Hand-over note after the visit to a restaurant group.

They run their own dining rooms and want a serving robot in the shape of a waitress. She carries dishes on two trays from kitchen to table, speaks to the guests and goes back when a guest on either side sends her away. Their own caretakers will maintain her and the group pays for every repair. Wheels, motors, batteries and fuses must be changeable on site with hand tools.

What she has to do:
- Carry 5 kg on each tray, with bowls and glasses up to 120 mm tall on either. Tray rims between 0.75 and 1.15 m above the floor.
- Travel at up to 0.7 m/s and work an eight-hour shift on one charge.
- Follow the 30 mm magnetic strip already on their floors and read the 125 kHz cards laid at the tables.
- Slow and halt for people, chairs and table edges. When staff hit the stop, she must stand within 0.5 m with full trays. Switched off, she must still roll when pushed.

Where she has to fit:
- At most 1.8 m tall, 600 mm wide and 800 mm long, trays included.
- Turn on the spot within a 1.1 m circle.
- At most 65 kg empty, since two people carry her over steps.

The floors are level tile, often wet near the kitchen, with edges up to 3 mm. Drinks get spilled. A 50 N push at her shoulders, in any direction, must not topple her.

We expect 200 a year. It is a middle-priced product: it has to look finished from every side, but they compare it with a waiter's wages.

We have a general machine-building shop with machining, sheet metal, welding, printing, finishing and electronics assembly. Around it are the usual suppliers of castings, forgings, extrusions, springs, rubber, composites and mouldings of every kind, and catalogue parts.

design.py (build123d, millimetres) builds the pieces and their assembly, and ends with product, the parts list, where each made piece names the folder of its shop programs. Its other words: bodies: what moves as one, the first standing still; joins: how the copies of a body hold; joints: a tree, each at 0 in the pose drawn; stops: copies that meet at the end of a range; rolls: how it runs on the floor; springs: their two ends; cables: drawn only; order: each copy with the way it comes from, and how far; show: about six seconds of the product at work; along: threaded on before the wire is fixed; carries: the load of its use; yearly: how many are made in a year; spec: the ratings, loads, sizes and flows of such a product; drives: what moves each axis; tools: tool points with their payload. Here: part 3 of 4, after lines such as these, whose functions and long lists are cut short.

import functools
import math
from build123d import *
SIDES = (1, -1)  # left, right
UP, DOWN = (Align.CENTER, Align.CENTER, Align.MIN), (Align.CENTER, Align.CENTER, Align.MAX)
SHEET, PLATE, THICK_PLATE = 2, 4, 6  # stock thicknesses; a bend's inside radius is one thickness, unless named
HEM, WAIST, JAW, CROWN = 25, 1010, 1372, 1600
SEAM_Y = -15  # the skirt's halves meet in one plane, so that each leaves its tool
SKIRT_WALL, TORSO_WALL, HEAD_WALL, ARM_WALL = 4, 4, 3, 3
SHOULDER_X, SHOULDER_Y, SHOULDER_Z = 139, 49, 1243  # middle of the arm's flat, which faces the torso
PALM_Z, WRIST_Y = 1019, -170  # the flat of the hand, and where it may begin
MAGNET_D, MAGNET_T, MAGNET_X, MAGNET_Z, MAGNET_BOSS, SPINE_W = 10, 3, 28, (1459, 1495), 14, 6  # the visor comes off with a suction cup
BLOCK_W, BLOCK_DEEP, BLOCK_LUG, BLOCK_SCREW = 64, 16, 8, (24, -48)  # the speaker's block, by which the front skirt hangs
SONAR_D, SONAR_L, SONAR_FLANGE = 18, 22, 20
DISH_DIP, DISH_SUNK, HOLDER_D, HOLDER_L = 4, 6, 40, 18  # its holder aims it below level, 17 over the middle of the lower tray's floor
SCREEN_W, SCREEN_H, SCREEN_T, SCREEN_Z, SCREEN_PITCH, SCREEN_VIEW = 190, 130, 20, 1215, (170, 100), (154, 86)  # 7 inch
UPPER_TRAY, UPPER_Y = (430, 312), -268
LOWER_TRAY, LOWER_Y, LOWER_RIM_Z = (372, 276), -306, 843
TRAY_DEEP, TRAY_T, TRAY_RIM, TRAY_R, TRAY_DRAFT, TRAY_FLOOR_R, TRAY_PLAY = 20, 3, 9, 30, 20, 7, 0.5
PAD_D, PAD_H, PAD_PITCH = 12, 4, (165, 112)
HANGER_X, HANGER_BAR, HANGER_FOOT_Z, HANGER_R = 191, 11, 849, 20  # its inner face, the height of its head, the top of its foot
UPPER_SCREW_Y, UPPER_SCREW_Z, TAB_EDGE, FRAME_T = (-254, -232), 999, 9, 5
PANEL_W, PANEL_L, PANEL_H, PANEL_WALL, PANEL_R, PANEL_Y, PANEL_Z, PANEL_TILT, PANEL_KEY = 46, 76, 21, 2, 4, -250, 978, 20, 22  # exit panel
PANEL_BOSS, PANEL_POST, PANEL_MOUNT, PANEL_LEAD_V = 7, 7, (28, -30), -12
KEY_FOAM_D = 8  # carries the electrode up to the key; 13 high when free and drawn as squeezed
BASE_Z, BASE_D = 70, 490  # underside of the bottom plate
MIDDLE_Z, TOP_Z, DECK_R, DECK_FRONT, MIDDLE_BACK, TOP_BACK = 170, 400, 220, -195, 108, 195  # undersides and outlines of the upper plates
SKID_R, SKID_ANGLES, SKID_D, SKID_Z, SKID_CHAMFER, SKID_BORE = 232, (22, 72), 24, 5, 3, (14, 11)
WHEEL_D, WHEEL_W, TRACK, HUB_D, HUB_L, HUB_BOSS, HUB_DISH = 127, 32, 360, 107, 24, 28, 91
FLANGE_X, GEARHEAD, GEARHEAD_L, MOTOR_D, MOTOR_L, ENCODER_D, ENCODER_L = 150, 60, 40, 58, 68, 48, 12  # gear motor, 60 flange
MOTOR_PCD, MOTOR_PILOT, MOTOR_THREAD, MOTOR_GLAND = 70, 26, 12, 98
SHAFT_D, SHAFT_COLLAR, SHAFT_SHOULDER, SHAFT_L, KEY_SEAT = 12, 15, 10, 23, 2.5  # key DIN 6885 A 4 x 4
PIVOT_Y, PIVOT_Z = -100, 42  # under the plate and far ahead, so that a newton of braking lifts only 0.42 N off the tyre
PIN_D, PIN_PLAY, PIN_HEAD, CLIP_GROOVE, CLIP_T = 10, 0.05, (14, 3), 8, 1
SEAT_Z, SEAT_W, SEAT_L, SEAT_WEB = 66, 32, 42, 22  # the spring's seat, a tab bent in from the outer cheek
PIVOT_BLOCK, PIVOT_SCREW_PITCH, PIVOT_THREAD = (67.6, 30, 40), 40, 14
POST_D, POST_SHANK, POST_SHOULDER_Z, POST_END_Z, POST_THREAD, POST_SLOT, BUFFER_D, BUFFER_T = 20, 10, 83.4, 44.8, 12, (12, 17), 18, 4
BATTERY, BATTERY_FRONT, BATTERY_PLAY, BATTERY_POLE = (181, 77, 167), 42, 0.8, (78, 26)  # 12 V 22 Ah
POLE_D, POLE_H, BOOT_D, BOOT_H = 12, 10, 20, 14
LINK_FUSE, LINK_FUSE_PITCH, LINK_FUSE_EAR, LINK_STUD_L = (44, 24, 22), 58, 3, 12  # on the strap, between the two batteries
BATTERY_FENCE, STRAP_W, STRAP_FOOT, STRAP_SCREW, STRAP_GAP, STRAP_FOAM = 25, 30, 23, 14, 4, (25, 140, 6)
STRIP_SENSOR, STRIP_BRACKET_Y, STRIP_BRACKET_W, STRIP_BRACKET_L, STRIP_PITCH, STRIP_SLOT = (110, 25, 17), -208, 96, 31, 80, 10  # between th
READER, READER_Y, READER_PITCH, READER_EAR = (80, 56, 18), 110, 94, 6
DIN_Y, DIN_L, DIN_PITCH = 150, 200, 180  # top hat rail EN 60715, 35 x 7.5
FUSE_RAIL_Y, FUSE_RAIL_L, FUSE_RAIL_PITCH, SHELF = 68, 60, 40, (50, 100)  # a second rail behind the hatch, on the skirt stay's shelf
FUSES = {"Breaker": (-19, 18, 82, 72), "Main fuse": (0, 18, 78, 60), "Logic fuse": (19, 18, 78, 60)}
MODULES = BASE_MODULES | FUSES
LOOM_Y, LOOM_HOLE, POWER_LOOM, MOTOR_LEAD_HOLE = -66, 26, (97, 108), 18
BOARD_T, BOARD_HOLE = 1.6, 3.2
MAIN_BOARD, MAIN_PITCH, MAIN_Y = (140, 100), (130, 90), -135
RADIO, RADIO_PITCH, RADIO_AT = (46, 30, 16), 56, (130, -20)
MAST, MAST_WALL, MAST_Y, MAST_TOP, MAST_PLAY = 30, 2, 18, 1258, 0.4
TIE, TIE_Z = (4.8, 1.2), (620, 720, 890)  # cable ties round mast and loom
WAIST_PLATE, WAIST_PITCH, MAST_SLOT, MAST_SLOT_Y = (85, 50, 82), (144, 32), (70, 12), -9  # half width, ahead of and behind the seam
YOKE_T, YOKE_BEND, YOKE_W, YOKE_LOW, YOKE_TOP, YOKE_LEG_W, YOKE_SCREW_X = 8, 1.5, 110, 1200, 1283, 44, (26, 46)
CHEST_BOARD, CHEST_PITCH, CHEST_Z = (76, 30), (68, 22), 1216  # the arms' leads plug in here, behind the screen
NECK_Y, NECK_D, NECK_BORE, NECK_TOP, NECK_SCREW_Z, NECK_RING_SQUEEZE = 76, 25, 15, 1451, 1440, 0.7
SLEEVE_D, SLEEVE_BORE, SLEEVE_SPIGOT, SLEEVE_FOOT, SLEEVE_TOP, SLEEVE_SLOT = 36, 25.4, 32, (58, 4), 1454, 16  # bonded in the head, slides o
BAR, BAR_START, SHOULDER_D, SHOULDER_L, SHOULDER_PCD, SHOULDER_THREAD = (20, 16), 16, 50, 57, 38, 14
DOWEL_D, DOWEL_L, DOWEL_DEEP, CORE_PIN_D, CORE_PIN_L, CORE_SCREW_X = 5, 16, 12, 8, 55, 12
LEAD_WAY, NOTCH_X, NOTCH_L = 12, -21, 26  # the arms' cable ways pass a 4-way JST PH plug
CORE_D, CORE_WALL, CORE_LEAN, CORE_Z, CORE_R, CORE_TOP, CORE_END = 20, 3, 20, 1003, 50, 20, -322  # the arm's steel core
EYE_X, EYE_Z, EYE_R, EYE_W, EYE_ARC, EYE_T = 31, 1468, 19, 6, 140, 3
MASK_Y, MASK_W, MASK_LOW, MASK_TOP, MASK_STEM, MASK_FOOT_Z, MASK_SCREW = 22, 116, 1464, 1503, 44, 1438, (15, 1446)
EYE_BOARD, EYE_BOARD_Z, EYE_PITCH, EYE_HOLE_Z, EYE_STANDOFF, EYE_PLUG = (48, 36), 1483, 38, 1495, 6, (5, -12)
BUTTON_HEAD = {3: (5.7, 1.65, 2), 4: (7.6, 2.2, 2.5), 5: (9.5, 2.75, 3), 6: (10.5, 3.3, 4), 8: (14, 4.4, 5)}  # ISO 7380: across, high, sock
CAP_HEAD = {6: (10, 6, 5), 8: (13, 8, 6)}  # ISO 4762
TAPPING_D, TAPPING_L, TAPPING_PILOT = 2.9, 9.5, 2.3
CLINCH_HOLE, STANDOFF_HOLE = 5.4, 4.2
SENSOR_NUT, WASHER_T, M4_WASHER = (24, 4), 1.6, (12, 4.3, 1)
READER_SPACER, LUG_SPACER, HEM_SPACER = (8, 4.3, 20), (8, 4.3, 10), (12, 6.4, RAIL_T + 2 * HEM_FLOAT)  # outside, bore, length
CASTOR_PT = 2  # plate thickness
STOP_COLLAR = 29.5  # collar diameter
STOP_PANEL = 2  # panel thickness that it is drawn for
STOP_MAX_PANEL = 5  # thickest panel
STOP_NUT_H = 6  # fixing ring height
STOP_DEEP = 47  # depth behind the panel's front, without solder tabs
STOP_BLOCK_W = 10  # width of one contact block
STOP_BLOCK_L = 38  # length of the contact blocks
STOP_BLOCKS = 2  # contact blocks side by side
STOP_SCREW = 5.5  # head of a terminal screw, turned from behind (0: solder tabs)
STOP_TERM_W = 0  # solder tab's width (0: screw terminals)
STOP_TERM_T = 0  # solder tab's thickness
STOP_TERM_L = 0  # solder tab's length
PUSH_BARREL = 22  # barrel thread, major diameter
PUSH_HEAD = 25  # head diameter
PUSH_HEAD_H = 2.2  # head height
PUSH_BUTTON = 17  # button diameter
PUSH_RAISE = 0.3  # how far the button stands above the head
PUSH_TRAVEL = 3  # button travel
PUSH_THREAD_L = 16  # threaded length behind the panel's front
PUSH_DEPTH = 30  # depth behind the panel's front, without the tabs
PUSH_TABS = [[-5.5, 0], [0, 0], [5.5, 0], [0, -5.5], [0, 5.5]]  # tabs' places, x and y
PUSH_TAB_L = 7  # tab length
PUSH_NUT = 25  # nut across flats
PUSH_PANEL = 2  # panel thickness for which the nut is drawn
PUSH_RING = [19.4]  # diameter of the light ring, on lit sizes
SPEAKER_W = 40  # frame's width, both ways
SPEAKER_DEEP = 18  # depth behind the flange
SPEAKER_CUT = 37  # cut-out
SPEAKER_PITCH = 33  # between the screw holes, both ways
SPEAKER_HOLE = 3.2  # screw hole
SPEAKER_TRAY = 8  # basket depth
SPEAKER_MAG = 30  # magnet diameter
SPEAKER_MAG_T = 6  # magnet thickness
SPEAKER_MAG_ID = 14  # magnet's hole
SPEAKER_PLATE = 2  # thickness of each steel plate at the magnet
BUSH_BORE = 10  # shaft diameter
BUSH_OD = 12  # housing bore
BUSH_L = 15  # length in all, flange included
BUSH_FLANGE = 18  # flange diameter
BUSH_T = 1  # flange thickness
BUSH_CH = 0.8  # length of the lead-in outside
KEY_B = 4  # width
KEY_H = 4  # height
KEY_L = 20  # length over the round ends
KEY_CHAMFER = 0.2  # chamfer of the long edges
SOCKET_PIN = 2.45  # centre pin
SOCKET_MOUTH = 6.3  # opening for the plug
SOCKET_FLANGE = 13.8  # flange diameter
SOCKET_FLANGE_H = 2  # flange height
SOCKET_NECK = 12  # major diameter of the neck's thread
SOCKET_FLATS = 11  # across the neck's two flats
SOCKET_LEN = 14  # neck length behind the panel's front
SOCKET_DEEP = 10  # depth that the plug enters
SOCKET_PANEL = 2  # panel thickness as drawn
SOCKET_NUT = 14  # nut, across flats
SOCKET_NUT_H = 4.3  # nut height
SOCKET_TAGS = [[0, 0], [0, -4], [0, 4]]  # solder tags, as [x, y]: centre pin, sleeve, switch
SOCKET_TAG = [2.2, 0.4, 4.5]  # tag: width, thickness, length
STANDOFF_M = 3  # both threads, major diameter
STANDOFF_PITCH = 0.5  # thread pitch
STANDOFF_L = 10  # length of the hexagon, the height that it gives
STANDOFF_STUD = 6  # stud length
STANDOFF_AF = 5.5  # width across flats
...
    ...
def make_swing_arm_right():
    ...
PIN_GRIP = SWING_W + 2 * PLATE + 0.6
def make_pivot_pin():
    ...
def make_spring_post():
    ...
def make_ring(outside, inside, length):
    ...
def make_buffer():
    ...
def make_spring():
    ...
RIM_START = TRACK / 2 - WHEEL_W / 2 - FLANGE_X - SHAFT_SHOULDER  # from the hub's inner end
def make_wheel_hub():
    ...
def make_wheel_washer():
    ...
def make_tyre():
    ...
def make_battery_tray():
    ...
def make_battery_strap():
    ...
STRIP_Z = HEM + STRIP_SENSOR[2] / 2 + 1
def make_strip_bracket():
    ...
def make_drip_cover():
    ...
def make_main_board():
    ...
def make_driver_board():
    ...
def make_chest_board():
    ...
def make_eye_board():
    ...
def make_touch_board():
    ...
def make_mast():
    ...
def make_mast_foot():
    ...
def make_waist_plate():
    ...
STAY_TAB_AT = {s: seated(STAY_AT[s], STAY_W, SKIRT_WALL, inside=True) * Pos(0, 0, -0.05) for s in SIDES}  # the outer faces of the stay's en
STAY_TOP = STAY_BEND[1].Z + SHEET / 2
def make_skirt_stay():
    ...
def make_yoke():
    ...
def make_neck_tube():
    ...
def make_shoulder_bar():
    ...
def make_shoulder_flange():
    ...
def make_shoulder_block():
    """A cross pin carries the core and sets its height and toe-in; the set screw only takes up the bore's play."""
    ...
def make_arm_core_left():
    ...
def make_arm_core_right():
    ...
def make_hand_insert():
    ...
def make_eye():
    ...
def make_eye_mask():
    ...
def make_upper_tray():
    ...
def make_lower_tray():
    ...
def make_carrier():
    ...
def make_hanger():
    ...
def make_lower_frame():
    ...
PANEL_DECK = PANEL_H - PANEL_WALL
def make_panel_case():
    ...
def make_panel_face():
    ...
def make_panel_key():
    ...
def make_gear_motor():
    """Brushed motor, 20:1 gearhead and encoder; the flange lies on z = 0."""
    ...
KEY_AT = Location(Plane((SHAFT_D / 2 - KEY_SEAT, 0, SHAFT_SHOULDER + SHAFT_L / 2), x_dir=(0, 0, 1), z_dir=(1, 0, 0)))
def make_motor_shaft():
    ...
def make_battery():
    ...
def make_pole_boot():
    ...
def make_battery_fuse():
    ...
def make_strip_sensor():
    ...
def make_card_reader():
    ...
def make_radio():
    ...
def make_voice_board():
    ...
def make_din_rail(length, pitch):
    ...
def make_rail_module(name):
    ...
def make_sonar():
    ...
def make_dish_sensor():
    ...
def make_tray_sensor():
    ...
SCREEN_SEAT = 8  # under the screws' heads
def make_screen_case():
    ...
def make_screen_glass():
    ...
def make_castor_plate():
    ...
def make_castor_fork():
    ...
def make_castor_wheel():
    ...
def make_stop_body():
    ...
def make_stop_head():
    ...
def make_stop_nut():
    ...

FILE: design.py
def make_stop_contacts():
    top = -STOP_MAX_PANEL - STOP_NUT_H - 2
    with BuildPart() as contacts:
        with Locations((0, 0, top - 3)):
            Box(STOP_COLLAR, STOP_COLLAR, 6)  # coupling on the body's end
        fillet(contacts.edges().filter_by(Axis.Z), 2)
        with Locations((0, 0, (top - 6 - STOP_DEEP) / 2)):
            with GridLocations(STOP_BLOCK_W, 0, STOP_BLOCKS, 1):
                Box(STOP_BLOCK_W - 0.3, STOP_BLOCK_L, STOP_DEEP + top - 6)
        if STOP_SCREW:
            with GridLocations(STOP_BLOCK_W, STOP_BLOCK_L, STOP_BLOCKS, 2):
                with Locations((0, 0, 8 - STOP_DEEP)):
                    Box(4.5, 12, 4.5, mode=Mode.SUBTRACT)  # the wire goes in at the block's end
            with GridLocations(STOP_BLOCK_W, STOP_BLOCK_L - 10, STOP_BLOCKS, 2):
                with Locations((0, 0, -STOP_DEEP)):
                    Cylinder(STOP_SCREW / 2 + 0.5, 6, mode=Mode.SUBTRACT)
                with Locations((0, 0, 2.2 - STOP_DEEP)):
                    Cylinder(STOP_SCREW / 2, 2.4)  # terminal screw, sunk
                with Locations((0, 0, 1 - STOP_DEEP)):
                    Box(STOP_SCREW, 1, 1.6, mode=Mode.SUBTRACT)
        else:
            with Locations((0, 0, -STOP_DEEP - STOP_TERM_L / 2)):
                with GridLocations(STOP_BLOCK_W, STOP_BLOCK_L - 1.6 * STOP_TERM_W, STOP_BLOCKS, 2):
                    Box(STOP_TERM_W, STOP_TERM_T, STOP_TERM_L)
    return contacts.part


def make_push_body():
    with BuildPart() as body:
        with Locations((0, 0, PUSH_HEAD_H / 2)):
            Cylinder(PUSH_HEAD / 2, PUSH_HEAD_H)
        chamfer(body.edges().sort_by(Axis.Z)[-1], 0.8)
        with Locations((0, 0, -PUSH_THREAD_L / 2)):
            Cylinder(PUSH_BARREL / 2, PUSH_THREAD_L)
        with Locations((0, 0, -PUSH_DEPTH / 2)):
            Cylinder(PUSH_BARREL / 2 - 1, PUSH_DEPTH)  # plastic switch block
        with Locations(*[(x, y, -PUSH_DEPTH - PUSH_TAB_L / 2) for x, y in PUSH_TABS]):
            Box(0.5, 2.2 if PUSH_BARREL < 14 else 2.8, PUSH_TAB_L)
        with Locations(*[Location((x, y, -PUSH_DEPTH - PUSH_TAB_L + 2), (0, 90, 0)) for x, y in PUSH_TABS]):
            Cylinder(0.6, 1, mode=Mode.SUBTRACT)
        for ring in PUSH_RING:  # light ring round the button
            with Locations((0, 0, PUSH_HEAD_H)):
                Cylinder(ring / 2, 0.5, mode=Mode.SUBTRACT)
        with Locations((0, 0, PUSH_HEAD_H - 2.6 - PUSH_TRAVEL)):
            Cylinder(PUSH_BUTTON / 2 + 0.1, 9, align=(Align.CENTER, Align.CENTER, Align.MIN), mode=Mode.SUBTRACT)
    return body.part


def make_push_button():
    with BuildPart() as button:
        with Locations((0, 0, PUSH_HEAD_H - 2.5)):
            Cylinder(PUSH_BUTTON / 2, 2.5 + PUSH_RAISE, align=(Align.CENTER, Align.CENTER, Align.MIN))
        fillet(button.edges().sort_by(Axis.Z)[-1], 0.25)
    return button.part


def make_push_nut():
    with BuildPart() as nut:
        with BuildSketch(Plane.XY.offset(-PUSH_PANEL)):
            RegularPolygon(PUSH_NUT / 2, 6, major_radius=False)
            Circle(PUSH_BARREL / 2 + 0.04, mode=Mode.SUBTRACT)
        extrude(amount=-3)
    return nut.part


def make_speaker_frame():
    a, b = SPEAKER_CUT / 2 - 1.5, min(SPEAKER_MAG / 2 + 3, SPEAKER_CUT / 2 - 2)
    with BuildPart() as frame:
        with BuildSketch(Plane.XZ):  # 0.8 mm sheet, pressed to a bowl
            with BuildLine():
                Polyline((0, -SPEAKER_TRAY), (b, -SPEAKER_TRAY), (a + 0.9, 0), (a + 0.9, 0.8), (a, 0.8), (b - 0.9, -SPEAKER_TRAY + 0.8), (0, -SPEAKER_TRAY + 0.8), close=True)
            make_face()
        revolve(axis=Axis.Z)
        with PolarLocations((a + b) / 2, 4):
            with Locations((0, 0, -SPEAKER_TRAY * 0.48)):
                Box(12, SPEAKER_CUT * 0.42, SPEAKER_TRAY * 0.5, mode=Mode.SUBTRACT)  # windows behind the cone
        with BuildSketch():
            with BuildSketch(mode=Mode.PRIVATE) as rounds:
                Circle(SPEAKER_W / 2)
                with GridLocations(SPEAKER_PITCH, SPEAKER_PITCH, 2, 2):
                    Circle(SPEAKER_HOLE)
            make_hull(rounds.sketch.edges())
            Circle(a, mode=Mode.SUBTRACT)
            with GridLocations(SPEAKER_PITCH, SPEAKER_PITCH, 2, 2):
                Circle(SPEAKER_HOLE / 2, mode=Mode.SUBTRACT)
        extrude(amount=0.8)
        with Locations((0, 0, -SPEAKER_TRAY), (0, 0, -SPEAKER_TRAY - SPEAKER_PLATE - SPEAKER_MAG_T)):
            Cylinder(SPEAKER_MAG / 2 - 1, SPEAKER_PLATE, align=(Align.CENTER, Align.CENTER, Align.MAX))
        with Locations((0, 0, -SPEAKER_TRAY)):
            Cylinder(SPEAKER_MAG_ID / 2 - 2, SPEAKER_DEEP - SPEAKER_TRAY, align=(Align.CENTER, Align.CENTER, Align.MAX))  # the pole
    return frame.part


def make_speaker_magnet():
    with BuildPart() as magnet:
        with Locations((0, 0, -SPEAKER_TRAY - SPEAKER_PLATE)):
            Cylinder(SPEAKER_MAG / 2, SPEAKER_MAG_T, align=(Align.CENTER, Align.CENTER, Align.MAX))
            Cylinder(SPEAKER_MAG_ID / 2, SPEAKER_MAG_T, align=(Align.CENTER, Align.CENTER, Align.MAX), mode=Mode.SUBTRACT)
        chamfer(magnet.edges().filter_by(GeomType.CIRCLE), 0.5)
    return magnet.part


def make_speaker_cone():
    a, c, low, roll = SPEAKER_CUT / 2 - 1.5, SPEAKER_MAG_ID / 2 - 1.4, -SPEAKER_TRAY + 2.5, 0.08 * SPEAKER_W
    with BuildPart() as cone:
        with BuildSketch(Plane.XZ):  # edge, half-round roll, cone and dust cap: one curve drawn twice, 0.4 mm apart
            with BuildLine():
                for z in (0.8, 1.2):
                    Line((a + 1.5, z), (a - 0.5, z))
                    ThreePointArc((a - 0.5, z), (a - 0.5 - roll / 2, z + 0.35 * roll), (a - 0.5 - roll, z))
                    Line((a - 0.5 - roll, z), (c, low + z))
                    ThreePointArc((c, low + z), (c / 2, low + z + 0.26 * c), (0, low + z + 0.35 * c))
                Line((a + 1.5, 0.8), (a + 1.5, 1.2))
                Line((0, low + 0.35 * c + 0.8), (0, low + 0.35 * c + 1.2))
            make_face()
        revolve(axis=Axis.Z)
        with BuildSketch(Plane.XY.offset(0.8)):  # the card ring that holds the edge down
            Circle(SPEAKER_W / 2 - 0.5)
            Circle(a + 0.5, mode=Mode.SUBTRACT)
            with GridLocations(SPEAKER_PITCH, SPEAKER_PITCH, 2, 2):
                Circle(SPEAKER_HOLE, mode=Mode.SUBTRACT)
        extrude(amount=1.2)
    return cone.part


def make_speaker_terminals():
    inner = SPEAKER_MAG / 2 - 0.9
    long = min(SPEAKER_CUT / 2 - 0.8, SPEAKER_MAG / 2 + 8) - inner  # so that the tags pass the cut-out
    with BuildPart() as terminals:
        with Locations((0, -inner, -SPEAKER_TRAY)):
            Box(10, 2.8, 1, align=(Align.CENTER, Align.MAX, Align.MAX))  # fibre board under the bowl's floor
        with Locations((-3, -inner, -SPEAKER_TRAY - 1), (3, -inner, -SPEAKER_TRAY - 1)):
            Box(2.4, long, 0.5, align=(Align.CENTER, Align.MAX, Align.MAX))
    return terminals.part


def make_bush():
    with BuildPart() as bush:
        with Locations((0, 0, BUSH_T - BUSH_L)):
            Cylinder(BUSH_OD / 2, BUSH_L, align=(Align.CENTER, Align.CENTER, Align.MIN))
        chamfer(bush.edges().filter_by(GeomType.CIRCLE).sort_by(Axis.Z)[0], BUSH_CH, BUSH_CH * math.tan(math.radians(30)), reference=bush.faces().filter_by(GeomType.CYLINDER)[0])
        Cylinder(BUSH_FLANGE / 2, BUSH_T, align=(Align.CENTER, Align.CENTER, Align.MIN))
        Cylinder(BUSH_BORE / 2, 3 * BUSH_L, mode=Mode.SUBTRACT)
        rims = bush.edges().filter_by(GeomType.CIRCLE)
        chamfer(rims.group_by(Axis.Z)[-1].sort_by(SortBy.RADIUS)[0], 0.3 * BUSH_T)
        fillet(rims.group_by(Axis.Z)[-1].sort_by(SortBy.RADIUS)[-1], 0.2 * BUSH_T)
    return bush.part


def make_key():
    with BuildPart() as key:
        with BuildSketch():
            SlotOverall(KEY_L, KEY_B)
        extrude(amount=KEY_H)
        chamfer(key.faces().sort_by(Axis.Z)[0].edges() + key.faces().sort_by(Axis.Z)[-1].edges(), KEY_CHAMFER)
    return key.part


def make_socket_body():
    with BuildPart() as body:
        Cylinder(SOCKET_NECK / 2, SOCKET_LEN, align=(Align.CENTER, Align.CENTER, Align.MAX))
        Box(SOCKET_NECK, SOCKET_FLATS, 2 * SOCKET_LEN, mode=Mode.INTERSECT)  # two flats keep it from turning
        Cylinder(SOCKET_FLANGE / 2, SOCKET_FLANGE_H, align=(Align.CENTER, Align.CENTER, Align.MIN))
        chamfer(body.edges().group_by(Axis.Z)[-1], 0.5)
        with Locations((0, 0, SOCKET_FLANGE_H)):
            Cylinder(SOCKET_MOUTH / 2, SOCKET_DEEP, align=(Align.CENTER, Align.CENTER, Align.MAX), mode=Mode.SUBTRACT)
    return body.part


def make_socket_metal():
    wide, thick, long = SOCKET_TAG
    with BuildPart() as metal:
        with Locations((0, 0, SOCKET_FLANGE_H - SOCKET_DEEP)):
            Cylinder(SOCKET_PIN / 2, SOCKET_DEEP - 1, align=(Align.CENTER, Align.CENTER, Align.MIN))
        fillet(metal.edges().group_by(Axis.Z)[-1], 0.3 * SOCKET_PIN)
        for x, y in SOCKET_TAGS:
            with Locations((x, y, -SOCKET_LEN - long / 2)):
                Box(wide, thick, long)
            with Locations(Location((x, y, -SOCKET_LEN - 0.65 * long), (90, 0, 0))):
                Cylinder(0.28 * wide, 2, mode=Mode.SUBTRACT)  # wire eye
    return metal.part


def make_socket_nut():
    with BuildPart() as nut:
        with BuildSketch(Plane.XY.offset(-SOCKET_PANEL)):
            RegularPolygon(SOCKET_NUT / 2, 6, major_radius=False, rotation=30)
            Circle(SOCKET_NECK / 2 + 0.02, mode=Mode.SUBTRACT)
        extrude(amount=-SOCKET_NUT_H)
    return nut.part


def make_standoff():
    up, down = (Align.CENTER, Align.CENTER, Align.MIN), (Align.CENTER, Align.CENTER, Align.MAX)
    with BuildPart() as standoff:
        Cylinder(0.59 * STANDOFF_AF, STANDOFF_L, align=up)
        chamfer(standoff.edges().filter_by(GeomType.CIRCLE), 0.08 * STANDOFF_AF)  # turned ends, which cut the hexagon's corners
        with BuildSketch():
            RegularPolygon(STANDOFF_AF / 2, 6, major_radius=False, rotation=30)
        extrude(amount=STANDOFF_L, mode=Mode.INTERSECT)
        with Locations((0, 0, STANDOFF_L)):
            Cylinder(STANDOFF_M / 2, STANDOFF_DEPTH, align=down, mode=Mode.SUBTRACT)  # female thread, at its major diameter
        Cylinder(STANDOFF_M / 2 - 0.65 * STANDOFF_PITCH, 1.5 * STANDOFF_PITCH, align=down)  # undercut
        with Locations((0, 0, -1.5 * STANDOFF_PITCH)):
            Cylinder(STANDOFF_M / 2, STANDOFF_STUD - 1.5 * STANDOFF_PITCH, align=down)  # stud
        chamfer(standoff.edges().group_by(Axis.Z)[0], 0.6 * STANDOFF_PITCH)
    return standoff.part

def make_spacer_sleeve(outside, bore, length):
    with BuildPart() as sleeve:
        Cylinder(outside / 2, length, align=UP)
        chamfer(sleeve.edges().filter_by(GeomType.CIRCLE), SPACER_EDGE)
        Hole(bore / 2)
    return sleeve.part


# ---- Standard parts
@functools.cache
def make_button_screw(d, length):
    across, high, socket = BUTTON_HEAD[d]
    with BuildPart() as screw:
        with BuildSketch(Plane.XZ):
            with BuildLine():
                Polyline((0.2 * across, high), (0, high), (0, -length), (0.4 * d, -length), (d / 2, 0.1 * d - length), (d / 2, 0), (across / 2, 0), (across / 2, 0.15 * high))
                RadiusArc((across / 2, 0.15 * high), (0.2 * across, high), -0.55 * across)
            make_face()
        revolve(axis=Axis.Z)
        with BuildSketch(Plane.XY.offset(high)):
            RegularPolygon(socket / 2, 6, major_radius=False)
        extrude(amount=-0.65 * high, mode=Mode.SUBTRACT)
    return screw.part


@functools.cache
def make_cap_screw(d, length):
    across, high, socket = CAP_HEAD[d]
    with BuildPart() as screw:
        Cylinder(across / 2, high, align=UP)
        Cylinder(d / 2, length, align=DOWN)
        chamfer([screw.edges().sort_by(Axis.Z)[k] for k in (0, -1)], 0.1 * d)
        with BuildSketch(Plane.XY.offset(high)):
            RegularPolygon(socket / 2, 6, major_radius=False)
        extrude(amount=-0.55 * high, mode=Mode.SUBTRACT)
    return screw.part


def make_set_screw(length):
    with BuildPart() as screw:
        Cylinder(8 / 2, length, align=DOWN)
        chamfer(screw.edges().sort_by(Axis.Z)[0], 0.6)
        with BuildSketch():
            RegularPolygon(2, 6, major_radius=False)
        extrude(amount=-5, mode=Mode.SUBTRACT)
    return screw.part


def make_tapping_screw():
    with BuildPart() as screw:
        Cylinder(2.75, 2.4, align=UP)
        fillet(screw.edges().sort_by(Axis.Z)[-1], 1)
        Cylinder(TAPPING_D / 2, TAPPING_L - 2.3, align=DOWN)
        with Locations((0, 0, -TAPPING_L)):
            Cone(0.3, TAPPING_D / 2, 2.3, align=UP)
        with Locations(Pos(0, 0, 2.4), Location((0, 0, 2.4), (0, 0, 90))):
            Box(3, 0.7, 1.5, align=DOWN, mode=Mode.SUBTRACT)
    return screw.part


def make_nut(d, flats, high, collar=0):
    with BuildPart() as nut:
        with BuildSketch():
            RegularPolygon(flats / 2, 6, major_radius=False)
        extrude(amount=high)
        if collar:  # holds the nylon ring
            Cylinder(0.47 * flats, high + collar, align=UP)
        Hole(d / 2)
    return nut.part


def make_insert(d, length):
    with BuildPart() as insert:
        Cylinder(d / 2 + 0.5, length, align=DOWN)
        Hole(d / 2)
    return insert.part


def make_clinch_nut():
    with BuildPart() as nut:
        Cylinder(7.9 / 2, 2, align=UP)
        Cylinder(CLINCH_HOLE / 2, 0.9, align=DOWN)
        Hole(4 / 2)
    return nut.part


def make_e_clip():
    with BuildPart() as clip:
        with BuildSketch():
            Circle(CLIP_GROOVE)
            Circle(CLIP_GROOVE / 2, mode=Mode.SUBTRACT)
            Polygon((0, -3.2), (9, -3.6), (9, 3.6), (0, 3.2), align=None, mode=Mode.SUBTRACT)
        extrude(amount=CLIP_T)
    return clip.part


def make_pad():
    with BuildPart() as pad:
        Cone(PAD_D / 2 - 1, PAD_D / 2, PAD_H, align=DOWN)
    return pad.part


def make_grommet(hole, bore, length):
    with BuildPart() as grommet:
        Cylinder(0.6 * hole + 0.4, 1.5, align=UP)
        Cylinder(hole / 2 + 0.15, length, align=DOWN)
        chamfer(grommet.edges().sort_by(Axis.Z)[0], 0.4)
        Hole(bore / 2)
    return grommet.part


def make_slot_grommet():
    with BuildPart() as grommet:
        for grow, length in ((4, 1.5), (0.3, -PLATE - 1)):
            with BuildSketch():
                SlotOverall(*(size + grow for size in MAST_SLOT))
                SlotOverall(*(size - 3 for size in MAST_SLOT), mode=Mode.SUBTRACT)
            extrude(amount=length)
    return grommet.part


def make_loom_tie():
    corner, back, loom = MAST / 2 - 2 * MAST_WALL, MAST_Y + MAST / 2 - 2 * MAST_WALL, (MAST_SLOT[0] - MAST_SLOT[1]) / 2
    with BuildSketch() as bundle:
        Polygon((corner, back), (-corner, back), (-loom, MAST_SLOT_Y), (loom, MAST_SLOT_Y), align=None)
        offset(amount=2 * MAST_WALL)
    with BuildPart() as tie:
        with BuildSketch():
            offset(bundle.sketch, amount=TIE[1])
            with Locations((0, MAST_Y + MAST / 2)):
                Rectangle(8, 6, align=(Align.CENTER, Align.MIN))  # the head
            add(bundle.sketch, mode=Mode.SUBTRACT)
        extrude(amount=TIE[0])
    return tie.part


def make_disc(d, length):
    with BuildPart() as disc:
        Cylinder(d / 2, length, align=UP)
    return disc.part


def make_strap_foam():
    with BuildPart() as foam:
        Box(*STRAP_FOAM, align=DOWN)
    return foam.part


def make_dowel(d, length):
    with BuildPart() as dowel:
        Cylinder(d / 2, length, align=UP)
        chamfer(dowel.edges().filter_by(GeomType.CIRCLE), 0.1 * d)
    return dowel.part


def above(points, z):
    return [Pos(*p, z) for p in points]


def below(points, z):
    return [Location((*p, z), (180, 0, 0)) for p in points]


def outward(side, x, y, z):
    """A place on that side whose z points away from the middle."""
    return Location((side * x, y, z), (0, 90 * side, 0))


FLIP = Rot(180, 0, 0)
CASTOR_AT = [Location(place.position, (0, 0, -90)) for place in CASTOR_PLATE_AT]
HUB_AT = [MOTOR_AT[s] * Pos(0, 0, SHAFT_SHOULDER) for s in SIDES]
PIN_AT = [outward(s, SWING_X - PIN_GRIP / 2, PIVOT_Y, PIVOT_Z) for s in SIDES]
BATTERY_AT = [Pos(0, BATTERY_FRONT + (k + 0.5) * BATTERY[1], BATTERY_Z) for k in (0, 1)]  # both the same way round, so that the pack's poles lie at opposite corners
LINK_FUSE_AT = Location((0, BATTERY_Y, STRAP_TOP), (0, 0, 90))
BASE_RAIL_AT, FUSE_RAIL_AT = Pos(0, DIN_Y, TOP_TOP), Location((0, FUSE_RAIL_Y, STAY_TOP), (0, 0, 90))
MODULE_AT = {name: (FUSE_RAIL_AT if name in FUSES else BASE_RAIL_AT) * Pos(sizes[0], 0) for name, sizes in MODULES.items()}
START_SEAT, CHARGE_SEAT, DISH_SEAT = seated(START_AT, PUSH_HEAD), seated(CHARGE_AT, SOCKET_FLANGE), DISH_AIM * Pos(0, 0, -DISH_SUNK)
SONAR_SEATS = [seated(place, SONAR_FLANGE) for place in (*SONAR_AT, REAR_SONAR_AT)]
STAY_SEATS, HEM_POST_AT = [seated(STAY_AT[s], M4_WASHER[0]) for s in SIDES], above(HEM_SCREWS[-1] + HEM_SCREWS[1], BASE_TOP)
HEAD_SCREW_AT = Location((0, NECK_Y - SLEEVE_D / 2, NECK_SCREW_Z), (90, 0, 0))
SPEAKER_SEAT = SPEAKER_AT * Pos(0, 0, -BLOCK_DEEP - 0.8)
UPPER_TRAY_Z = CARRIER_TOP + PAD_H
PADS = [(i * PAD_PITCH[0], UPPER_Y + j * PAD_PITCH[1]) for i in (-1, 0, 1) for j in (-1, 0, 1)]
HANGER_HOLES = [(s, y, UPPER_SCREW_Z) for s in SIDES for y in UPPER_SCREW_Y]
TOUCH_AT = {s: PANEL_AT[s] * Pos(0, 0, PANEL_DECK - PANEL_POST - BOARD_T) for s in SIDES}
STANDOFF_AT = [*above(DRIVER_POSTS, MIDDLE_TOP), *above(TOP_POSTS, TOP_TOP), *(CHEST_AT * place for place in above(corners(CHEST_PITCH), -STANDOFF_L))]
LOOM_HOLES = [*((0, LOOM_Y, z) for z in (BASE_TOP, MIDDLE_TOP, TOP_TOP)), (*POWER_LOOM, TOP_TOP)]
SET_SCREW_L = 25
SET_SCREW_TIP = CORE_OUT - (CORE_D / 2 + (3.4 - CORE_SCREW_X) * math.sin(math.radians(CORE_SKEW))) / math.cos(math.radians(CORE_SKEW))

if __name__ == "__main__":
    castor_plate, castor_fork, castor_wheel = make_castor_plate(), make_castor_fork(), make_castor_wheel()
    gear_motor, motor_shaft, key, wheel_hub, tyre = make_gear_motor(), make_motor_shaft(), make_key(), make_wheel_hub(), make_tyre()
    pivot_block, bush, pivot_pin, e_clip = make_pivot_block(), make_bush(), make_pivot_pin(), make_e_clip()
    spring_post, buffer, spring = make_spring_post(), make_buffer(), make_spring()
    lower_pillar, upper_pillar, battery, spacer = make_lower_pillar(), make_upper_pillar(), make_battery(), make_spacer_sleeve(*READER_SPACER)
    skid, hem_post, lug_post, m4_washer = make_skid(), make_spacer_sleeve(*HEM_SPACER), make_spacer_sleeve(*LUG_SPACER), make_ring(*M4_WASHER)
    standoff, driver_board, eye_board, touch_board = make_standoff(), make_driver_board(), make_eye_board(), make_touch_board()
    shoulder_bar, shoulder_flange, shoulder_block = make_shoulder_bar(), make_shoulder_flange(), make_shoulder_block()
    dowel, core_pin, link_stud, pole_boot = make_dowel(DOWEL_D, DOWEL_L), make_dowel(CORE_PIN_D, CORE_PIN_L), make_disc(4, LINK_STUD_L), make_pole_boot()
    hand_insert, hanger, pad, eye, sonar, tray_sensor = make_hand_insert(), make_hanger(), make_pad(), make_eye(), make_sonar(), make_tray_sensor()
    panel_case, panel_face, panel_key = make_panel_case(), make_panel_face(), make_panel_key()
    push_body, push_button, push_nut = make_push_body(), make_push_button(), make_push_nut()
    castor_nut, mast_nut, link_nut = make_nut(6, 10, 5.2, 1.8), make_nut(8, 13, 6.8, 2.4), make_nut(4, 7, 3.2, 1.8)
    wheel_washer, large_washer, clinch_standoff = make_wheel_washer(), make_ring(18, 6.4, WASHER_T), make_ring(STANDOFF_HOLE, 3, EYE_STANDOFF)
    insert_m4, clinch_nut, stud, set_screw = make_insert(4, 4), make_clinch_nut(), make_set_screw(30), make_set_screw(SET_SCREW_L)
    tapper, sensor_nut, seam_rail, magnet, key_foam = make_tapping_screw(), make_nut(SONAR_D, *SENSOR_NUT), make_seam_rail(), make_disc(MAGNET_D, MAGNET_T), make_disc(KEY_FOAM_D, PANEL_POST + PANEL_WALL)
    loom_grommet, slot_grommet, loom_tie = make_grommet(LOOM_HOLE, 20, THICK_PLATE + 2), make_slot_grommet(), make_loom_tie()
    button, cap = make_button_screw, make_cap_screw

    assembly = Compound(children=[
        Pos(0, 0, BASE_Z) * make_bottom_plate(),  # Bottom plate-1
        *[place * castor_plate for place in CASTOR_PLATE_AT],  # Castor plate
        *[place * castor_fork for place in CASTOR_AT],  # Castor fork
        *[place * castor_wheel for place in CASTOR_AT],  # Castor wheel
        *[place * button(6, 16) for place in above(CASTOR_BOLTS, BASE_TOP)],  # Castor bolt
        *[place * castor_nut for place in below(CASTOR_BOLTS, BASE_Z - CASTOR_PT)],  # Castor nut
        *[place * skid for place in above(SKIDS, SKID_Z)],  # Skid
        *[place * cap(8, 60) for place in below(SKIDS, SKID_Z + SKID_BORE[1])],  # Skid screw
        Pos(0, 0, 0) * make_strip_bracket(),  # Strip bracket-1
        Pos(0, STRIP_BRACKET_Y - SHEET / 2, STRIP_Z) * make_strip_sensor(),  # Strip sensor-1
        *[Location((s * STRIP_PITCH / 2, STRIP_BRACKET_Y + SHEET / 2, STRIP_Z), (-90, 0, 0)) * button(4, 8) for s in SIDES],  # Strip sensor screw
        *[place * button(4, 8) for place in below(BRACKET_SCREWS, BASE_Z - SHEET)],  # Bracket screw
        Location((0, READER_Y, BASE_Z - READER_SPACER[2]), (180, 0, 0)) * make_card_reader(),  # Card reader-1
        *[place * spacer for place in below(READER_SCREWS, BASE_Z)],  # Reader spacer
        *[place * button(4, 30) for place in below(READER_SCREWS, BASE_Z - READER_SPACER[2] - READER_EAR)],  # Reader screw
        *[Pos(s * SWING_X, PIVOT_Y, BASE_Z) * pivot_block for s in SIDES],  # Pivot block
        *[outward(j, j * s * SWING_X + PIVOT_BLOCK[0] / 2, PIVOT_Y, PIVOT_Z) * bush for s in SIDES for j in SIDES],  # Pivot bush
        *[place * cap(6, 16) for place in above(PIVOT_SCREWS, BASE_TOP)],  # Pivot screw
        Pos(0, 0, 0) * make_swing_arm_left(),  # Swing arm left-1
        Pos(0, 0, 0) * make_swing_arm_right(),  # Swing arm right-1
        *[MOTOR_AT[s] * gear_motor for s in SIDES],  # Gear motor
        *[MOTOR_AT[s] * motor_shaft for s in SIDES],  # Motor shaft
        *[MOTOR_AT[s] * place * button(5, 12) for s in SIDES for place in above(MOTOR_SCREWS, PLATE)],  # Motor screw
        *[MOTOR_AT[s] * KEY_AT * key for s in SIDES],  # Key
        *[place * wheel_hub for place in HUB_AT],  # Wheel hub
        *[place * Pos(0, 0, RIM_START + WHEEL_W / 2) * tyre for place in HUB_AT],  # Tyre
        *[place * Pos(0, 0, HUB_L) * wheel_washer for place in HUB_AT],  # Wheel washer
        *[place * Pos(0, 0, HUB_L + PLATE) * button(5, 16) for place in HUB_AT],  # Wheel screw
        *[place * pivot_pin for place in PIN_AT],  # Pivot pin
        *[place * Pos(0, 0, PIN_GRIP + 0.025) * e_clip for place in PIN_AT],  # Pin clip
        *[place * spring_post for place in above(POSTS, MIDDLE_Z)],  # Spring post
        *[place * buffer for place in above(POSTS, POST_SHOULDER_Z - BUFFER_T) + above(POSTS, POST_END_Z)],  # Buffer
        *[place * large_washer for place in below(POSTS, POST_END_Z)],  # Post washer
        *[place * button(6, 12) for place in below(POSTS, POST_END_Z - WASHER_T) + above(POSTS, MIDDLE_TOP)],  # Post screw
        *[place * spring for place in above(POSTS, SEAT_Z)],  # Spring
        *[place * lower_pillar for place in above(PILLARS, BASE_TOP)],  # Lower pillar
        *[place * cap(8, 16) for place in below(PILLARS, BASE_Z)],  # Bottom screw
        Pos(0, 0, MIDDLE_Z) * make_middle_plate(),  # Middle plate-1
        *[place * stud for place in above(PILLARS, MIDDLE_Z + PLATE / 2 + 15)],  # Pillar stud
        *[Pos(*p) * loom_grommet for p in LOOM_HOLES],  # Loom grommet
        *[Pos(s * (FLANGE_X - MOTOR_GLAND), 0, MIDDLE_TOP) * make_grommet(MOTOR_LEAD_HOLE, 14, PLATE + 2) for s in SIDES],  # Motor grommet
        Pos(0, 0, BASE_TOP) * make_battery_tray(),  # Battery tray-1
        *[place * battery for place in BATTERY_AT],  # Battery
        Pos(0, 0, BATTERY_Z) * make_battery_strap(),  # Battery strap-1
        Pos(0, BATTERY_Y, STRAP_TOP - SHEET) * make_strap_foam(),  # Strap foam-1
        *[place * button(6, 10) for place in above(STRAP_SCREWS, BATTERY_Z + SHEET)],  # Strap screw
        *[place * Pos(s * BATTERY_POLE[0], BATTERY_POLE[1], BATTERY[2] - BOOT_H) * pole_boot for place in BATTERY_AT for s in SIDES],  # Pole boot
        *[place * link_stud for place in above(LINK_STUDS, STRAP_TOP - SHEET)],  # Fuse stud
        LINK_FUSE_AT * make_battery_fuse(),  # Battery fuse-1
        *[place * link_nut for place in above(LINK_STUDS, STRAP_TOP + LINK_FUSE_EAR)],  # Fuse nut
        BASE_RAIL_AT * make_din_rail(DIN_L, DIN_PITCH),  # Mounting rail-1
        FUSE_RAIL_AT * make_din_rail(FUSE_RAIL_L, FUSE_RAIL_PITCH),  # Fuse rail-1
        *[place * button(4, 6) for place in above(DIN_SCREWS, TOP_TOP + 1) + above(FUSE_RAIL_SCREWS, STAY_TOP + 1)],  # Rail screw
        MODULE_AT["Main fuse"] * make_rail_module("Main fuse"),  # Main fuse-1
        MODULE_AT["Logic fuse"] * make_rail_module("Logic fuse"),  # Logic fuse-1
        MODULE_AT["Breaker"] * make_rail_module("Breaker"),  # Breaker-1
        MODULE_AT["Drive relay"] * make_rail_module("Drive relay"),  # Drive relay-1
        MODULE_AT["Charge diode"] * make_rail_module("Charge diode"),  # Charge diode-1
        MODULE_AT["Battery guard"] * make_rail_module("Battery guard"),  # Battery guard-1
        MODULE_AT["Return terminal"] * make_rail_module("Return terminal"),  # Return terminal-1
        MODULE_AT["Converter"] * make_rail_module("Converter"),  # Converter-1
        *[place * standoff for place in STANDOFF_AT],  # Standoff
        *[DRIVER_AT[s] * driver_board for s in SIDES],  # Driver board
        *[place * Pos(0, 0, STANDOFF_L + BOARD_T) * button(3, 6) for place in STANDOFF_AT],  # Board screw
        *[place * upper_pillar for place in above(PILLARS, MIDDLE_TOP)],  # Upper pillar
        Pos(0, 0, TOP_Z) * make_top_plate(),  # Top plate-1
        *[place * cap(8, 20) for place in above(PILLARS, TOP_TOP)],  # Top screw
        MAIN_AT * make_main_board(),  # Main board-1
        VOICE_PLACE * make_voice_board(),  # Voice board-1
        Pos(*RADIO_AT, TOP_TOP) * make_radio(),  # Radio-1
        Pos(0, MAIN_Y, TOP_TOP) * make_drip_cover(),  # Drip cover-1
        *[place * button(4, 8) for place in above(DRIP_SCREWS + RADIO_SCREWS, TOP_TOP + SHEET)],  # Deck screw
        Pos(0, MAST_Y, TOP_TOP) * make_mast_foot(),  # Mast foot-1
        Pos(0, MAST_Y, TOP_TOP + THICK_PLATE) * make_mast(),  # Mast-1
        Pos(0, 0, 0) * make_skirt_stay(),  # Skirt stay-1
        *[STAY_TAB_AT[s] * Pos(0, 0, -SHEET) * FLIP * clinch_nut for s in SIDES],  # Stay nut
        *[place * clinch_nut for place in below(FUSE_RAIL_SCREWS, STAY_TOP - SHEET)],  # Shelf nut
        Pos(0, 0, WAIST - PLATE) * make_waist_plate(),  # Waist plate-1
        Pos(0, 0, 0) * make_yoke(),  # Yoke-1
        CHEST_AT * make_chest_board(),  # Chest board-1
        Pos(0, NECK_Y, YOKE_TOP) * make_neck_tube(),  # Neck tube-1
        Location((0, NECK_Y, YOKE_TOP - YOKE_T), (180, 0, 0)) * make_grommet(NECK_BORE, 11, YOKE_T),  # Neck grommet-1
        *[Pos(0, MAST_SLOT_Y, z) * slot_grommet for z in (STAY_TOP, WAIST)],  # Slot grommet
        *[Pos(0, 0, z) * loom_tie for z in TIE_Z],  # Loom tie
        *[place * cap(8, 25) for place in above(FOOT_BOLTS, TOP_TOP + THICK_PLATE)],  # Mast bolt
        *[place * mast_nut for place in below(FOOT_BOLTS, TOP_Z)],  # Mast nut
        Pos(0, 0, 0) * make_torso(),  # Torso-1
        *[place * insert_m4 for place in below(WAIST_SCREWS, WAIST) + [SCREEN_AT * Pos(*p) for p in corners(SCREEN_PITCH)]],  # Torso insert
        *[place * button(4, 8) for place in below(WAIST_SCREWS, WAIST - PLATE)],  # Waist screw
        Pos(0, NECK_Y, JAW - TORSO_WALL) * make_neck_ring(),  # Neck ring-1
        STOP_AT * make_stop_body(),  # Stop button body-1
        STOP_AT * make_stop_head(),  # Stop button head-1
        STOP_AT * Pos(0, 0, STOP_PANEL - TORSO_WALL) * make_stop_nut(),  # Stop button nut-1
        STOP_AT * make_stop_contacts(),  # Stop button contacts-1
        POWER_AT * push_body,  # Power switch body-1
        POWER_AT * push_button,  # Power switch button-1
        POWER_AT * Pos(0, 0, PUSH_PANEL - TORSO_WALL) * push_nut,  # Power switch nut-1
        SCREEN_AT * make_screen_case(),  # Screen case-1
        SCREEN_AT * make_screen_glass(),  # Screen glass-1
        *[SCREEN_AT * place * button(4, 12) for place in above(corners(SCREEN_PITCH), SCREEN_SEAT)],  # Screen screw
        Pos(0, 0, 0) * make_skirt_front(),  # Skirt front-1
        Pos(0, 0, 0) * make_skirt_back(),  # Skirt back-1
        Pos(0, 0, 0) * make_waist_lug(),  # Waist lug-1
        *[place * lug_post for place in above(LUG_POSTS, LUG_Z)],  # Lug post
        *[place * m4_washer for place in below(LUG_POSTS, LUG_Z)],  # Lug washer
        *[place * button(4, 16) for place in below(LUG_POSTS, LUG_Z - M4_WASHER[2])],  # Lug screw
        Pos(0, 0, RAIL_Z) * make_hem_rail_front(),  # Hem rail front-1
        Pos(0, 0, RAIL_Z) * make_hem_rail_back(),  # Hem rail back-1
        *[place * hem_post for place in HEM_POST_AT],  # Hem post
        *[place * Pos(0, 0, HEM_SPACER[2]) * large_washer for place in HEM_POST_AT],  # Hem washer
        *[place * Pos(0, 0, HEM_SPACER[2] + WASHER_T) * button(6, 40) for place in HEM_POST_AT],  # Hem screw
        *[place * insert_m4 for place in SKIRT_INSERT_AT],  # Hem insert
        *[seated(place, BUTTON_HEAD[4][0]) * button(4, 8) for place in SKIRT_SCREW_AT],  # Skirt screw
        *[Location((0, SEAM_Y, 0), (0, 0, 90 - 90 * s)) * seam_rail for s in SIDES],  # Seam rail
        Pos(0, 0, 0) * make_speaker_block(),  # Speaker block-1
        Pos(0, 0, 0) * make_speaker_cover(),  # Speaker cover-1
        SPEAKER_SEAT * make_speaker_frame(),  # Speaker frame-1
        SPEAKER_SEAT * make_speaker_magnet(),  # Speaker magnet-1
        SPEAKER_SEAT * make_speaker_cone(),  # Speaker cone-1
        SPEAKER_SEAT * make_speaker_terminals(),  # Speaker terminals-1
        *[SPEAKER_SEAT * place * tapper for place in below(corners((SPEAKER_PITCH, SPEAKER_PITCH)), 0)],  # Speaker screw
        *[place * button(4, 12) for place in below(BLOCK_SCREWS, WAIST - PLATE - BLOCK_LUG)],  # Block screw
        START_SEAT * push_body,  # Start button ring-1
        START_SEAT * push_button,  # Start button-1
        seated(START_AT, PUSH_NUT / math.cos(math.pi / 6), SKIRT_WALL, inside=True) * Pos(0, 0, PUSH_PANEL) * push_nut,  # Start button nut-1
        Pos(0, 0, 0) * make_dish_holder(),  # Dish holder-1
        DISH_SEAT * make_dish_sensor(),  # Dish sensor-1
        DISH_AIM * Pos(0, 0, -HOLDER_L) * FLIP * sensor_nut,  # Dish sensor nut-1
        *[place * sonar for place in SONAR_SEATS],  # Sonar
        *[seated(place, SENSOR_NUT[0] / math.cos(math.pi / 6), SKIRT_WALL, inside=True) * FLIP * sensor_nut for place in (*SONAR_AT, REAR_SONAR_AT)],  # Sonar nut
        CHARGE_SEAT * make_socket_body(),  # Charge socket body-1
        CHARGE_SEAT * make_socket_metal(),  # Charge socket contacts-1
        seated(CHARGE_AT, SOCKET_NUT / math.cos(math.pi / 6), SKIRT_WALL, inside=True) * Pos(0, 0, SOCKET_PANEL) * make_socket_nut(),  # Charge socket nut-1
        *[place * m4_washer for place in STAY_SEATS],  # Stay washer
        *[place * Pos(0, 0, M4_WASHER[2]) * button(4, 12) for place in STAY_SEATS],  # Stay screw
        Pos(0, 0, 0) * make_hatch(),  # Hatch-1
        Pos(0, 0, 0) * make_hatch_frame(),  # Hatch frame-1
        *[place * insert_m4 for place in HATCH_INSERT_AT],  # Hatch insert
        *[place * button(4, 8) for place in HATCH_SCREW_AT],  # Hatch screw
        ARM_AT[1] * make_arm_core_left(),  # Arm core left-1
        ARM_AT[-1] * make_arm_core_right(),  # Arm core right-1
        ARM_AT[1] * make_forearm_left(),  # Forearm left-1
        ARM_AT[-1] * make_forearm_right(),  # Forearm right-1
        ARM_AT[1] * make_upper_arm_left(),  # Upper arm left-1
        ARM_AT[-1] * make_upper_arm_right(),  # Upper arm right-1
        *[SHOULDER_AT[s] * shoulder_block for s in SIDES],  # Shoulder block
        *[SHOULDER_AT[s] * Pos(0, 0, SHOULDER_L - CORE_PIN_L) * core_pin for s in SIDES],  # Core pin
        *[SHOULDER_AT[s] * Pos(CORE_SCREW_X, 0, SET_SCREW_TIP - SET_SCREW_L) * FLIP * set_screw for s in SIDES],  # Core screw
        *[SHOULDER_AT[s] * Pos(0, 0, -THICK_PLATE) * shoulder_flange for s in SIDES],  # Shoulder flange
        *[SHOULDER_AT[s] * place * dowel for s in SIDES for place in above(SHOULDER_DOWELS, 0.5 - THICK_PLATE)],  # Shoulder dowel
        *[outward(s, BAR_START, SHOULDER_Y, SHOULDER_Z) * shoulder_bar for s in SIDES],  # Shoulder bar
        *[SHOULDER_AT[s] * place * cap(6, 16) for s in SIDES for place in below(SHOULDER_SCREWS, -THICK_PLATE)],  # Shoulder screw
        *[Location((s * x, YOKE_Y + BAR[1], SHOULDER_Z), (-90, 0, 0)) * cap(6, 25) for s in SIDES for x in YOKE_SCREW_X],  # Yoke screw
        Pos(0, 0, 0) * make_head(),  # Head-1
        Pos(0, 0, 0) * make_neck_sleeve(),  # Neck sleeve-1
        HEAD_SCREW_AT * large_washer,  # Head washer-1
        HEAD_SCREW_AT * Pos(0, 0, WASHER_T) * button(6, 12),  # Head screw-1
        *[place * Pos(0, 0, -SHEET) * insert_m4 for place in MASK_SCREW_AT],  # Mask insert
        *[place * button(4, 6) for place in MASK_SCREW_AT],  # Mask screw
        Pos(0, 0, 0) * make_eye_mask(),  # Eye mask-1

        *[Location((s * EYE_X, MASK_Y + SHEET, EYE_Z), (90, 0, 0)) * eye for s in SIDES],  # Eye
        *[EYE_BOARD_AT[s] * place * clinch_standoff for s in SIDES for place in below(EYE_HOLES, BOARD_T + EYE_STANDOFF)],  # Eye standoff
        *[EYE_BOARD_AT[s] * eye_board for s in SIDES],  # Eye board
        *[EYE_BOARD_AT[s] * place * button(3, 6) for s in SIDES for place in below(EYE_HOLES, 0)],  # Eye screw
        Pos(0, 0, 0) * make_visor(),  # Visor-1
        Pos(0, 0, 0) * make_visor_foot(),  # Visor foot-1
        *[Location((x, MASK_Y, z), (90, 0, 0)) * magnet for x, z in MAGNETS],  # Magnet
        *[place * hand_insert for place in below(HAND_SCREWS, PALM_Z)],  # Hand insert
        Pos(0, 0, 0) * make_carrier(),  # Carrier-1
        *[place * button(6, 30) for place in above(HAND_SCREWS, CARRIER_TOP)],  # Hand screw
        *[place * pad for place in below(PADS, CARRIER_TOP)],  # Tray pad
        *[TRAY_SENSOR_AT[s] * tray_sensor for s in SIDES],  # Tray sensor
        *[place * button(3, 8) for place in TRAY_SENSOR_SCREW_AT],  # Tray sensor screw
        *[Pos(s * (HANGER_X + SHEET / 2), 0, 0) * hanger for s in SIDES],  # Hanger
        *[PANEL_AT[s] * Pos(0, PANEL_LEAD_V) * make_grommet(LEAD_WAY, 8, SHEET + 1) for s in SIDES],  # Hanger grommet
        Pos(0, 0, FRAME_Z) * make_lower_frame(),  # Lower frame-1
        *[outward(s, HANGER_X - SHEET, y, z) * FLIP * clinch_nut for s, y, z in HANGER_HOLES],  # Hanger nut
        *[outward(s, HANGER_X + SHEET, y, z) * button(4, 6) for s, y, z in HANGER_HOLES],  # Hanger screw
        *[PANEL_AT[s] * panel_case for s in SIDES],  # Panel case
        *[PANEL_AT[s] * Pos(0, 0, PANEL_H) * panel_face for s in SIDES],  # Panel face
        *[PANEL_AT[s] * Pos(0, 0, PANEL_H) * panel_key for s in SIDES],  # Panel key
        *[TOUCH_AT[s] * touch_board for s in SIDES],  # Touch board
        *[PANEL_AT[s] * Pos(0, 0, PANEL_DECK - PANEL_POST) * key_foam for s in SIDES],  # Key foam
        *[TOUCH_AT[s] * place * tapper for s in SIDES for place in below(TOUCH_SCREWS, 0)],  # Touch board screw
        *[PANEL_AT[s] * place * tapper for s in SIDES for place in below(PANEL_SCREWS, -SHEET)],  # Panel screw
        Pos(0, UPPER_Y, UPPER_TRAY_Z) * make_upper_tray(),  # Upper tray-1
        Pos(0, LOWER_Y, LOWER_RIM_Z - TRAY_DEEP) * make_lower_tray(),  # Lower tray-1
    ])


# ---- The product
def xyz(vector):
    return [round(v, 4) for v in Vector(vector)]


def on(place, *point):
    return (place * Pos(*point)).position


def axis_of(place, sign=1):
    return Plane(place).z_dir * sign


def copies(name, *numbers):
    return [f"{name}-{n}" for n in numbers]


def run(name, first, last):
    return copies(name, *range(first, last + 1))


def put(names, way=(0, 0, 1), travel=40):
    return {"put": [names] if isinstance(names, str) else names, "from": xyz(way), "travel": travel}


def steer(name, *moves):
    return {"put": [name], "path": [xyz(move) for move in moves]}


def group(name, first, *steps):
    return {"group": name, "steps": [{"put": [first]}, *steps]}


def made(material, finish, name, **more):
    return {name: {"folder": name.lower().replace(" ", "_"), "material": material, "finish": finish, **more}}


def unit(name, material, finish, grams, *threads, **more):
    return {"bought": name, "material": material, "finish": finish, "grams": grams, **({"threads": list(threads)} if threads else {}), **more}


def thread(male, d, pitch, start, end):
    return {"male": male, "d": d, "pitch": pitch, "from": xyz(start), "to": xyz(end)}


def push_parts(name, body, button, nut, finish):
    return {body: unit(name, "stainless steel 304", finish, 28.8, thread(True, 22, 1, (0, 0, 0), (0, 0, -16))), button: unit(name, "stainless steel 304", "stainless steel", 4.8),
            nut: unit(name, "nickel brass", "nickel", 5, thread(False, 22, 1, (0, 0, -2), (0, 0, -5)))}


RED, WHITE, STEEL, ALLOY = "#a0121c paint", "white paint", "mild steel S235", "aluminium 6061-T6"
CASTOR, STOP = "swivel castor, top plate 60 x 60, 50 x 20 rubber, 40 kg", "emergency stop button 22 mm, 40 mm head, twist release, 2 NC"
SPEAKER, SOCKET = "full-range loudspeaker 40 x 40 x 18, 8 ohm, 3 W", "DC barrel socket, panel 5.5 x 2.5, M12, 24 V 5 A"
MOTOR, SCREEN = "DC gear motor 24 V 40 W, gearbox 20:1, 150 rpm, 2 N m at 2.3 A, 4 N m for a short time, 60 mm flange, 300 N radial, 500 line encoder", "touch screen 7 inch, 3.3 V serial port, 12 V 4 W"
DISH_SENSOR, SONAR = "photoelectric sensor M18, background suppression, 20 to 300 mm, 5 V, with plug", "ultrasonic range sensor M18, 0.03 to 3 m, 60 degree cone, 5 V, with plug"
LARGE_WASHER = unit("large or penny washer ISO7093 M6, 18 x 1.6, zinc steel", "mild steel", "zinc steel", 2.79)
SMALL_WASHER = unit("large or penny washer ISO7093 M4, 12 x 1, zinc steel", "mild steel", "zinc steel", 0.77)

PIECES = {}
for material, finish, names in [
        ("ABS", RED, ["Skirt front"]), ("ABS", WHITE, ["Skirt back", "Hatch"]), ("PA12", WHITE, ["Speaker cover"]),
        ("PA12", "black plastic", ["Dish holder", "Neck sleeve"]), ("foam", "black rubber", ["Neck ring"]), (ALLOY, "black anodised", ["Skid"]),
        ("ABS", "white plastic", ["Upper tray", "Lower tray", "Hem rail front", "Hem rail back", "Seam rail", "Hatch frame", "Speaker block", "Waist lug", "Panel case"]), ("ABS", "black plastic", ["Visor foot"]),
        ("PA6", WHITE, ["Torso", "Forearm left", "Forearm right"]), ("PA6", RED, ["Upper arm left", "Upper arm right"]),
        ("acrylic", "#404040 clear", ["Visor"]), ("acrylic", "#ff1c30 plastic", ["Eye"]), ("acrylic", "black plastic", ["Panel face"]), ("acrylic", "#2848ff plastic", ["Panel key"]),
        (STEEL, WHITE, ["Carrier", "Hanger", "Lower frame"]),
        (STEEL, "dark grey paint", ["Bottom plate", "Mast foot", "Mast", "Skirt stay", "Waist plate", "Yoke", "Neck tube"]),
        (STEEL, "zinc steel", ["Swing arm left", "Swing arm right", "Battery tray", "Battery strap", "Shoulder bar", "Shoulder flange", "Arm core left", "Arm core right", "Wheel washer"]),
        ("free-cutting steel 11SMnPb30", "zinc steel", ["Lower pillar", "Upper pillar", "Spring post"]), ("stainless steel 303", "stainless steel", ["Pivot pin"]),
        (ALLOY, "aluminium", ["Middle plate", "Top plate", "Pivot block", "Wheel hub", "Shoulder block", "Hand insert"]),
        ("aluminium 5052-H32", "aluminium", ["Strip bracket", "Drip cover"]), (STEEL, "black paint", ["Eye mask"]),
        ("spring steel", "blackened steel", ["Spring"]), ("rubber NBR", "black rubber", ["Buffer", "Tyre"]),
        ("FR4", "green", ["Main board", "Driver board", "Chest board", "Eye board", "Touch board"])]:
    for name in names:
        PIECES |= made(material, finish, name)
PIECES |= made("PA6", WHITE, "Head", inside="black paint")
for size, names in {
        "ISO7380 M3x6": ["Board screw", "Eye screw"], "ISO7380 M3x8": ["Tray sensor screw"], "ISO7380 M4x6": ["Rail screw", "Mask screw", "Hanger screw"],
        "ISO7380 M4x8": ["Strip sensor screw", "Bracket screw", "Deck screw", "Waist screw", "Skirt screw", "Hatch screw"], "ISO7380 M4x12": ["Screen screw", "Block screw", "Stay screw"], "ISO7380 M4x16": ["Lug screw"],
        "ISO7380 M4x30": ["Reader screw"], "ISO7380 M5x12": ["Motor screw"], "ISO7380 M5x16": ["Wheel screw"], "ISO7380 M6x10": ["Strap screw"], "ISO7380 M6x12": ["Post screw", "Head screw"],
        "ISO7380 M6x16": ["Castor bolt"], "ISO7380 M6x40": ["Hem screw"], "ISO7380 M6x30": ["Hand screw"], "ISO4762 M6x16": ["Pivot screw", "Shoulder screw"], "ISO4762 M6x25": ["Yoke screw"],
        "ISO4762 M8x16": ["Bottom screw"], "ISO4762 M8x20": ["Top screw"], "ISO4762 M8x25": ["Mast bolt"], "ISO4762 M8x60": ["Skid screw"], "ISO4026 M8x25": ["Core screw"], "ISO4026 M8x30": ["Pillar stud"],
        "ISO7040 M6": ["Castor nut"], "ISO7040 M8": ["Mast nut"], "ISO10511 M4": ["Fuse nut"], "STUD M4x12": ["Fuse stud"], "MAGNET 10x3": ["Magnet"],
        "TAPPING 2.9x9.5": ["Panel screw", "Speaker screw", "Touch board screw"], "INSERT M4x4": ["Torso insert", "Hatch insert", "Hem insert", "Mask insert"], "CLINCH M4": ["Stay nut", "Shelf nut", "Hanger nut"],
        "STANDOFF M3x6": ["Eye standoff"], "DIN6799 8": ["Pin clip"], "FOOT 12x4": ["Tray pad"], "ISO2338 5x16": ["Shoulder dowel"], "ISO2338 8x55": ["Core pin"]}.items():
    PIECES |= {name: {"bought": size} for name in names}
PIECES |= {
    "Castor plate": unit(CASTOR, "zinc steel", "zinc steel", 86), "Castor fork": unit(CASTOR, "zinc steel", "zinc steel", 93), "Castor wheel": unit(CASTOR, "rubber", "grey", 33),
    "Gear motor": unit(MOTOR, "steel", "dark grey paint", 1450, *(thread(False, 5, 0.8, (*p, 0), (*p, -MOTOR_THREAD)) for p in MOTOR_SCREWS)),
    "Motor shaft": unit(MOTOR, "steel C45", "bright steel", 65, thread(False, 5, 0.8, (0, 0, SHAFT_SHOULDER + SHAFT_L), (0, 0, SHAFT_SHOULDER + SHAFT_L - MOTOR_THREAD))),
    "Key": unit("parallel key DIN6885 A 4 x 4 x 20, steel C45", "steel C45", "bright steel", 2.4),
    "Pivot bush": unit("flanged plain bush 10 x 12 x 15, flange 18, plastic", "filled pa6 with solid lubricant", "dark grey plastic", 0.96),
    "Loom grommet": unit("push-in grommet 26 x 20", "rubber", "black rubber", 2.5), "Motor grommet": unit("push-in grommet 18 x 14", "rubber", "black rubber", 1.2),
    "Neck grommet": unit("push-in grommet 15 x 11", "rubber", "black rubber", 1), "Pole boot": unit("battery terminal boot, 12 mm post", "rubber", "black rubber", 3),
    "Hanger grommet": unit("slit push-in grommet 12 x 8", "rubber", "black rubber", 0.5), "Slot grommet": unit("oval push-in grommet 70 x 12", "rubber", "black rubber", 2.5),
    "Loom tie": unit("cable tie 4.8 x 250, nylon, 220 N", "pa6", "black plastic", 1.5, flexible=True),
    "Strap foam": unit("self-adhesive foam strip 25 x 6", "foam", "black rubber", 3), "Key foam": unit("self-adhesive conductive foam pad 8 mm", "foam", "grey", 0.1),
    "Post washer": LARGE_WASHER, "Hem washer": LARGE_WASHER, "Head washer": LARGE_WASHER, "Lug washer": SMALL_WASHER, "Stay washer": SMALL_WASHER,
    "Hem post": unit("aluminium round spacer M6 x 30, plain, outside 12", "aluminium", "plain aluminium", 6.56),
    "Lug post": unit("aluminium round spacer M4 x 10, plain, outside 8", "aluminium", "plain aluminium", 0.97),
    "Reader spacer": unit("round spacer M4 x 20, bore 4.3, outside 8, nylon", "pa6", "natural white nylon", 0.815),
    "Standoff": unit("male-female hexagon standoff M3 x 10 + 6, 5.5 across flats, brass", "brass", "brass", 2.23, thread(True, 3, 0.5, (0, 0, -0.75), (0, 0, -6)), thread(False, 3, 0.5, (0, 0, 10), (0, 0, 4))),
    "Battery": unit("sealed deep-cycle lead-acid battery 12 V 22 Ah at the 2 hour rate, 181 x 77 x 167", "ABS", "black plastic", 6900),
    "Battery fuse": unit("covered fuse holder with bolt-down fuse, 32 V 30 A", "pa6", "black plastic", 35),
    "Strip sensor": unit("magnetic guide sensor, 8 Hall elements, 12 V 1 W", "aluminium", "black paint", 120, *(thread(False, 4, 0.7, (s * STRIP_PITCH / 2, 0, 0), (s * STRIP_PITCH / 2, -9, 0)) for s in SIDES)),
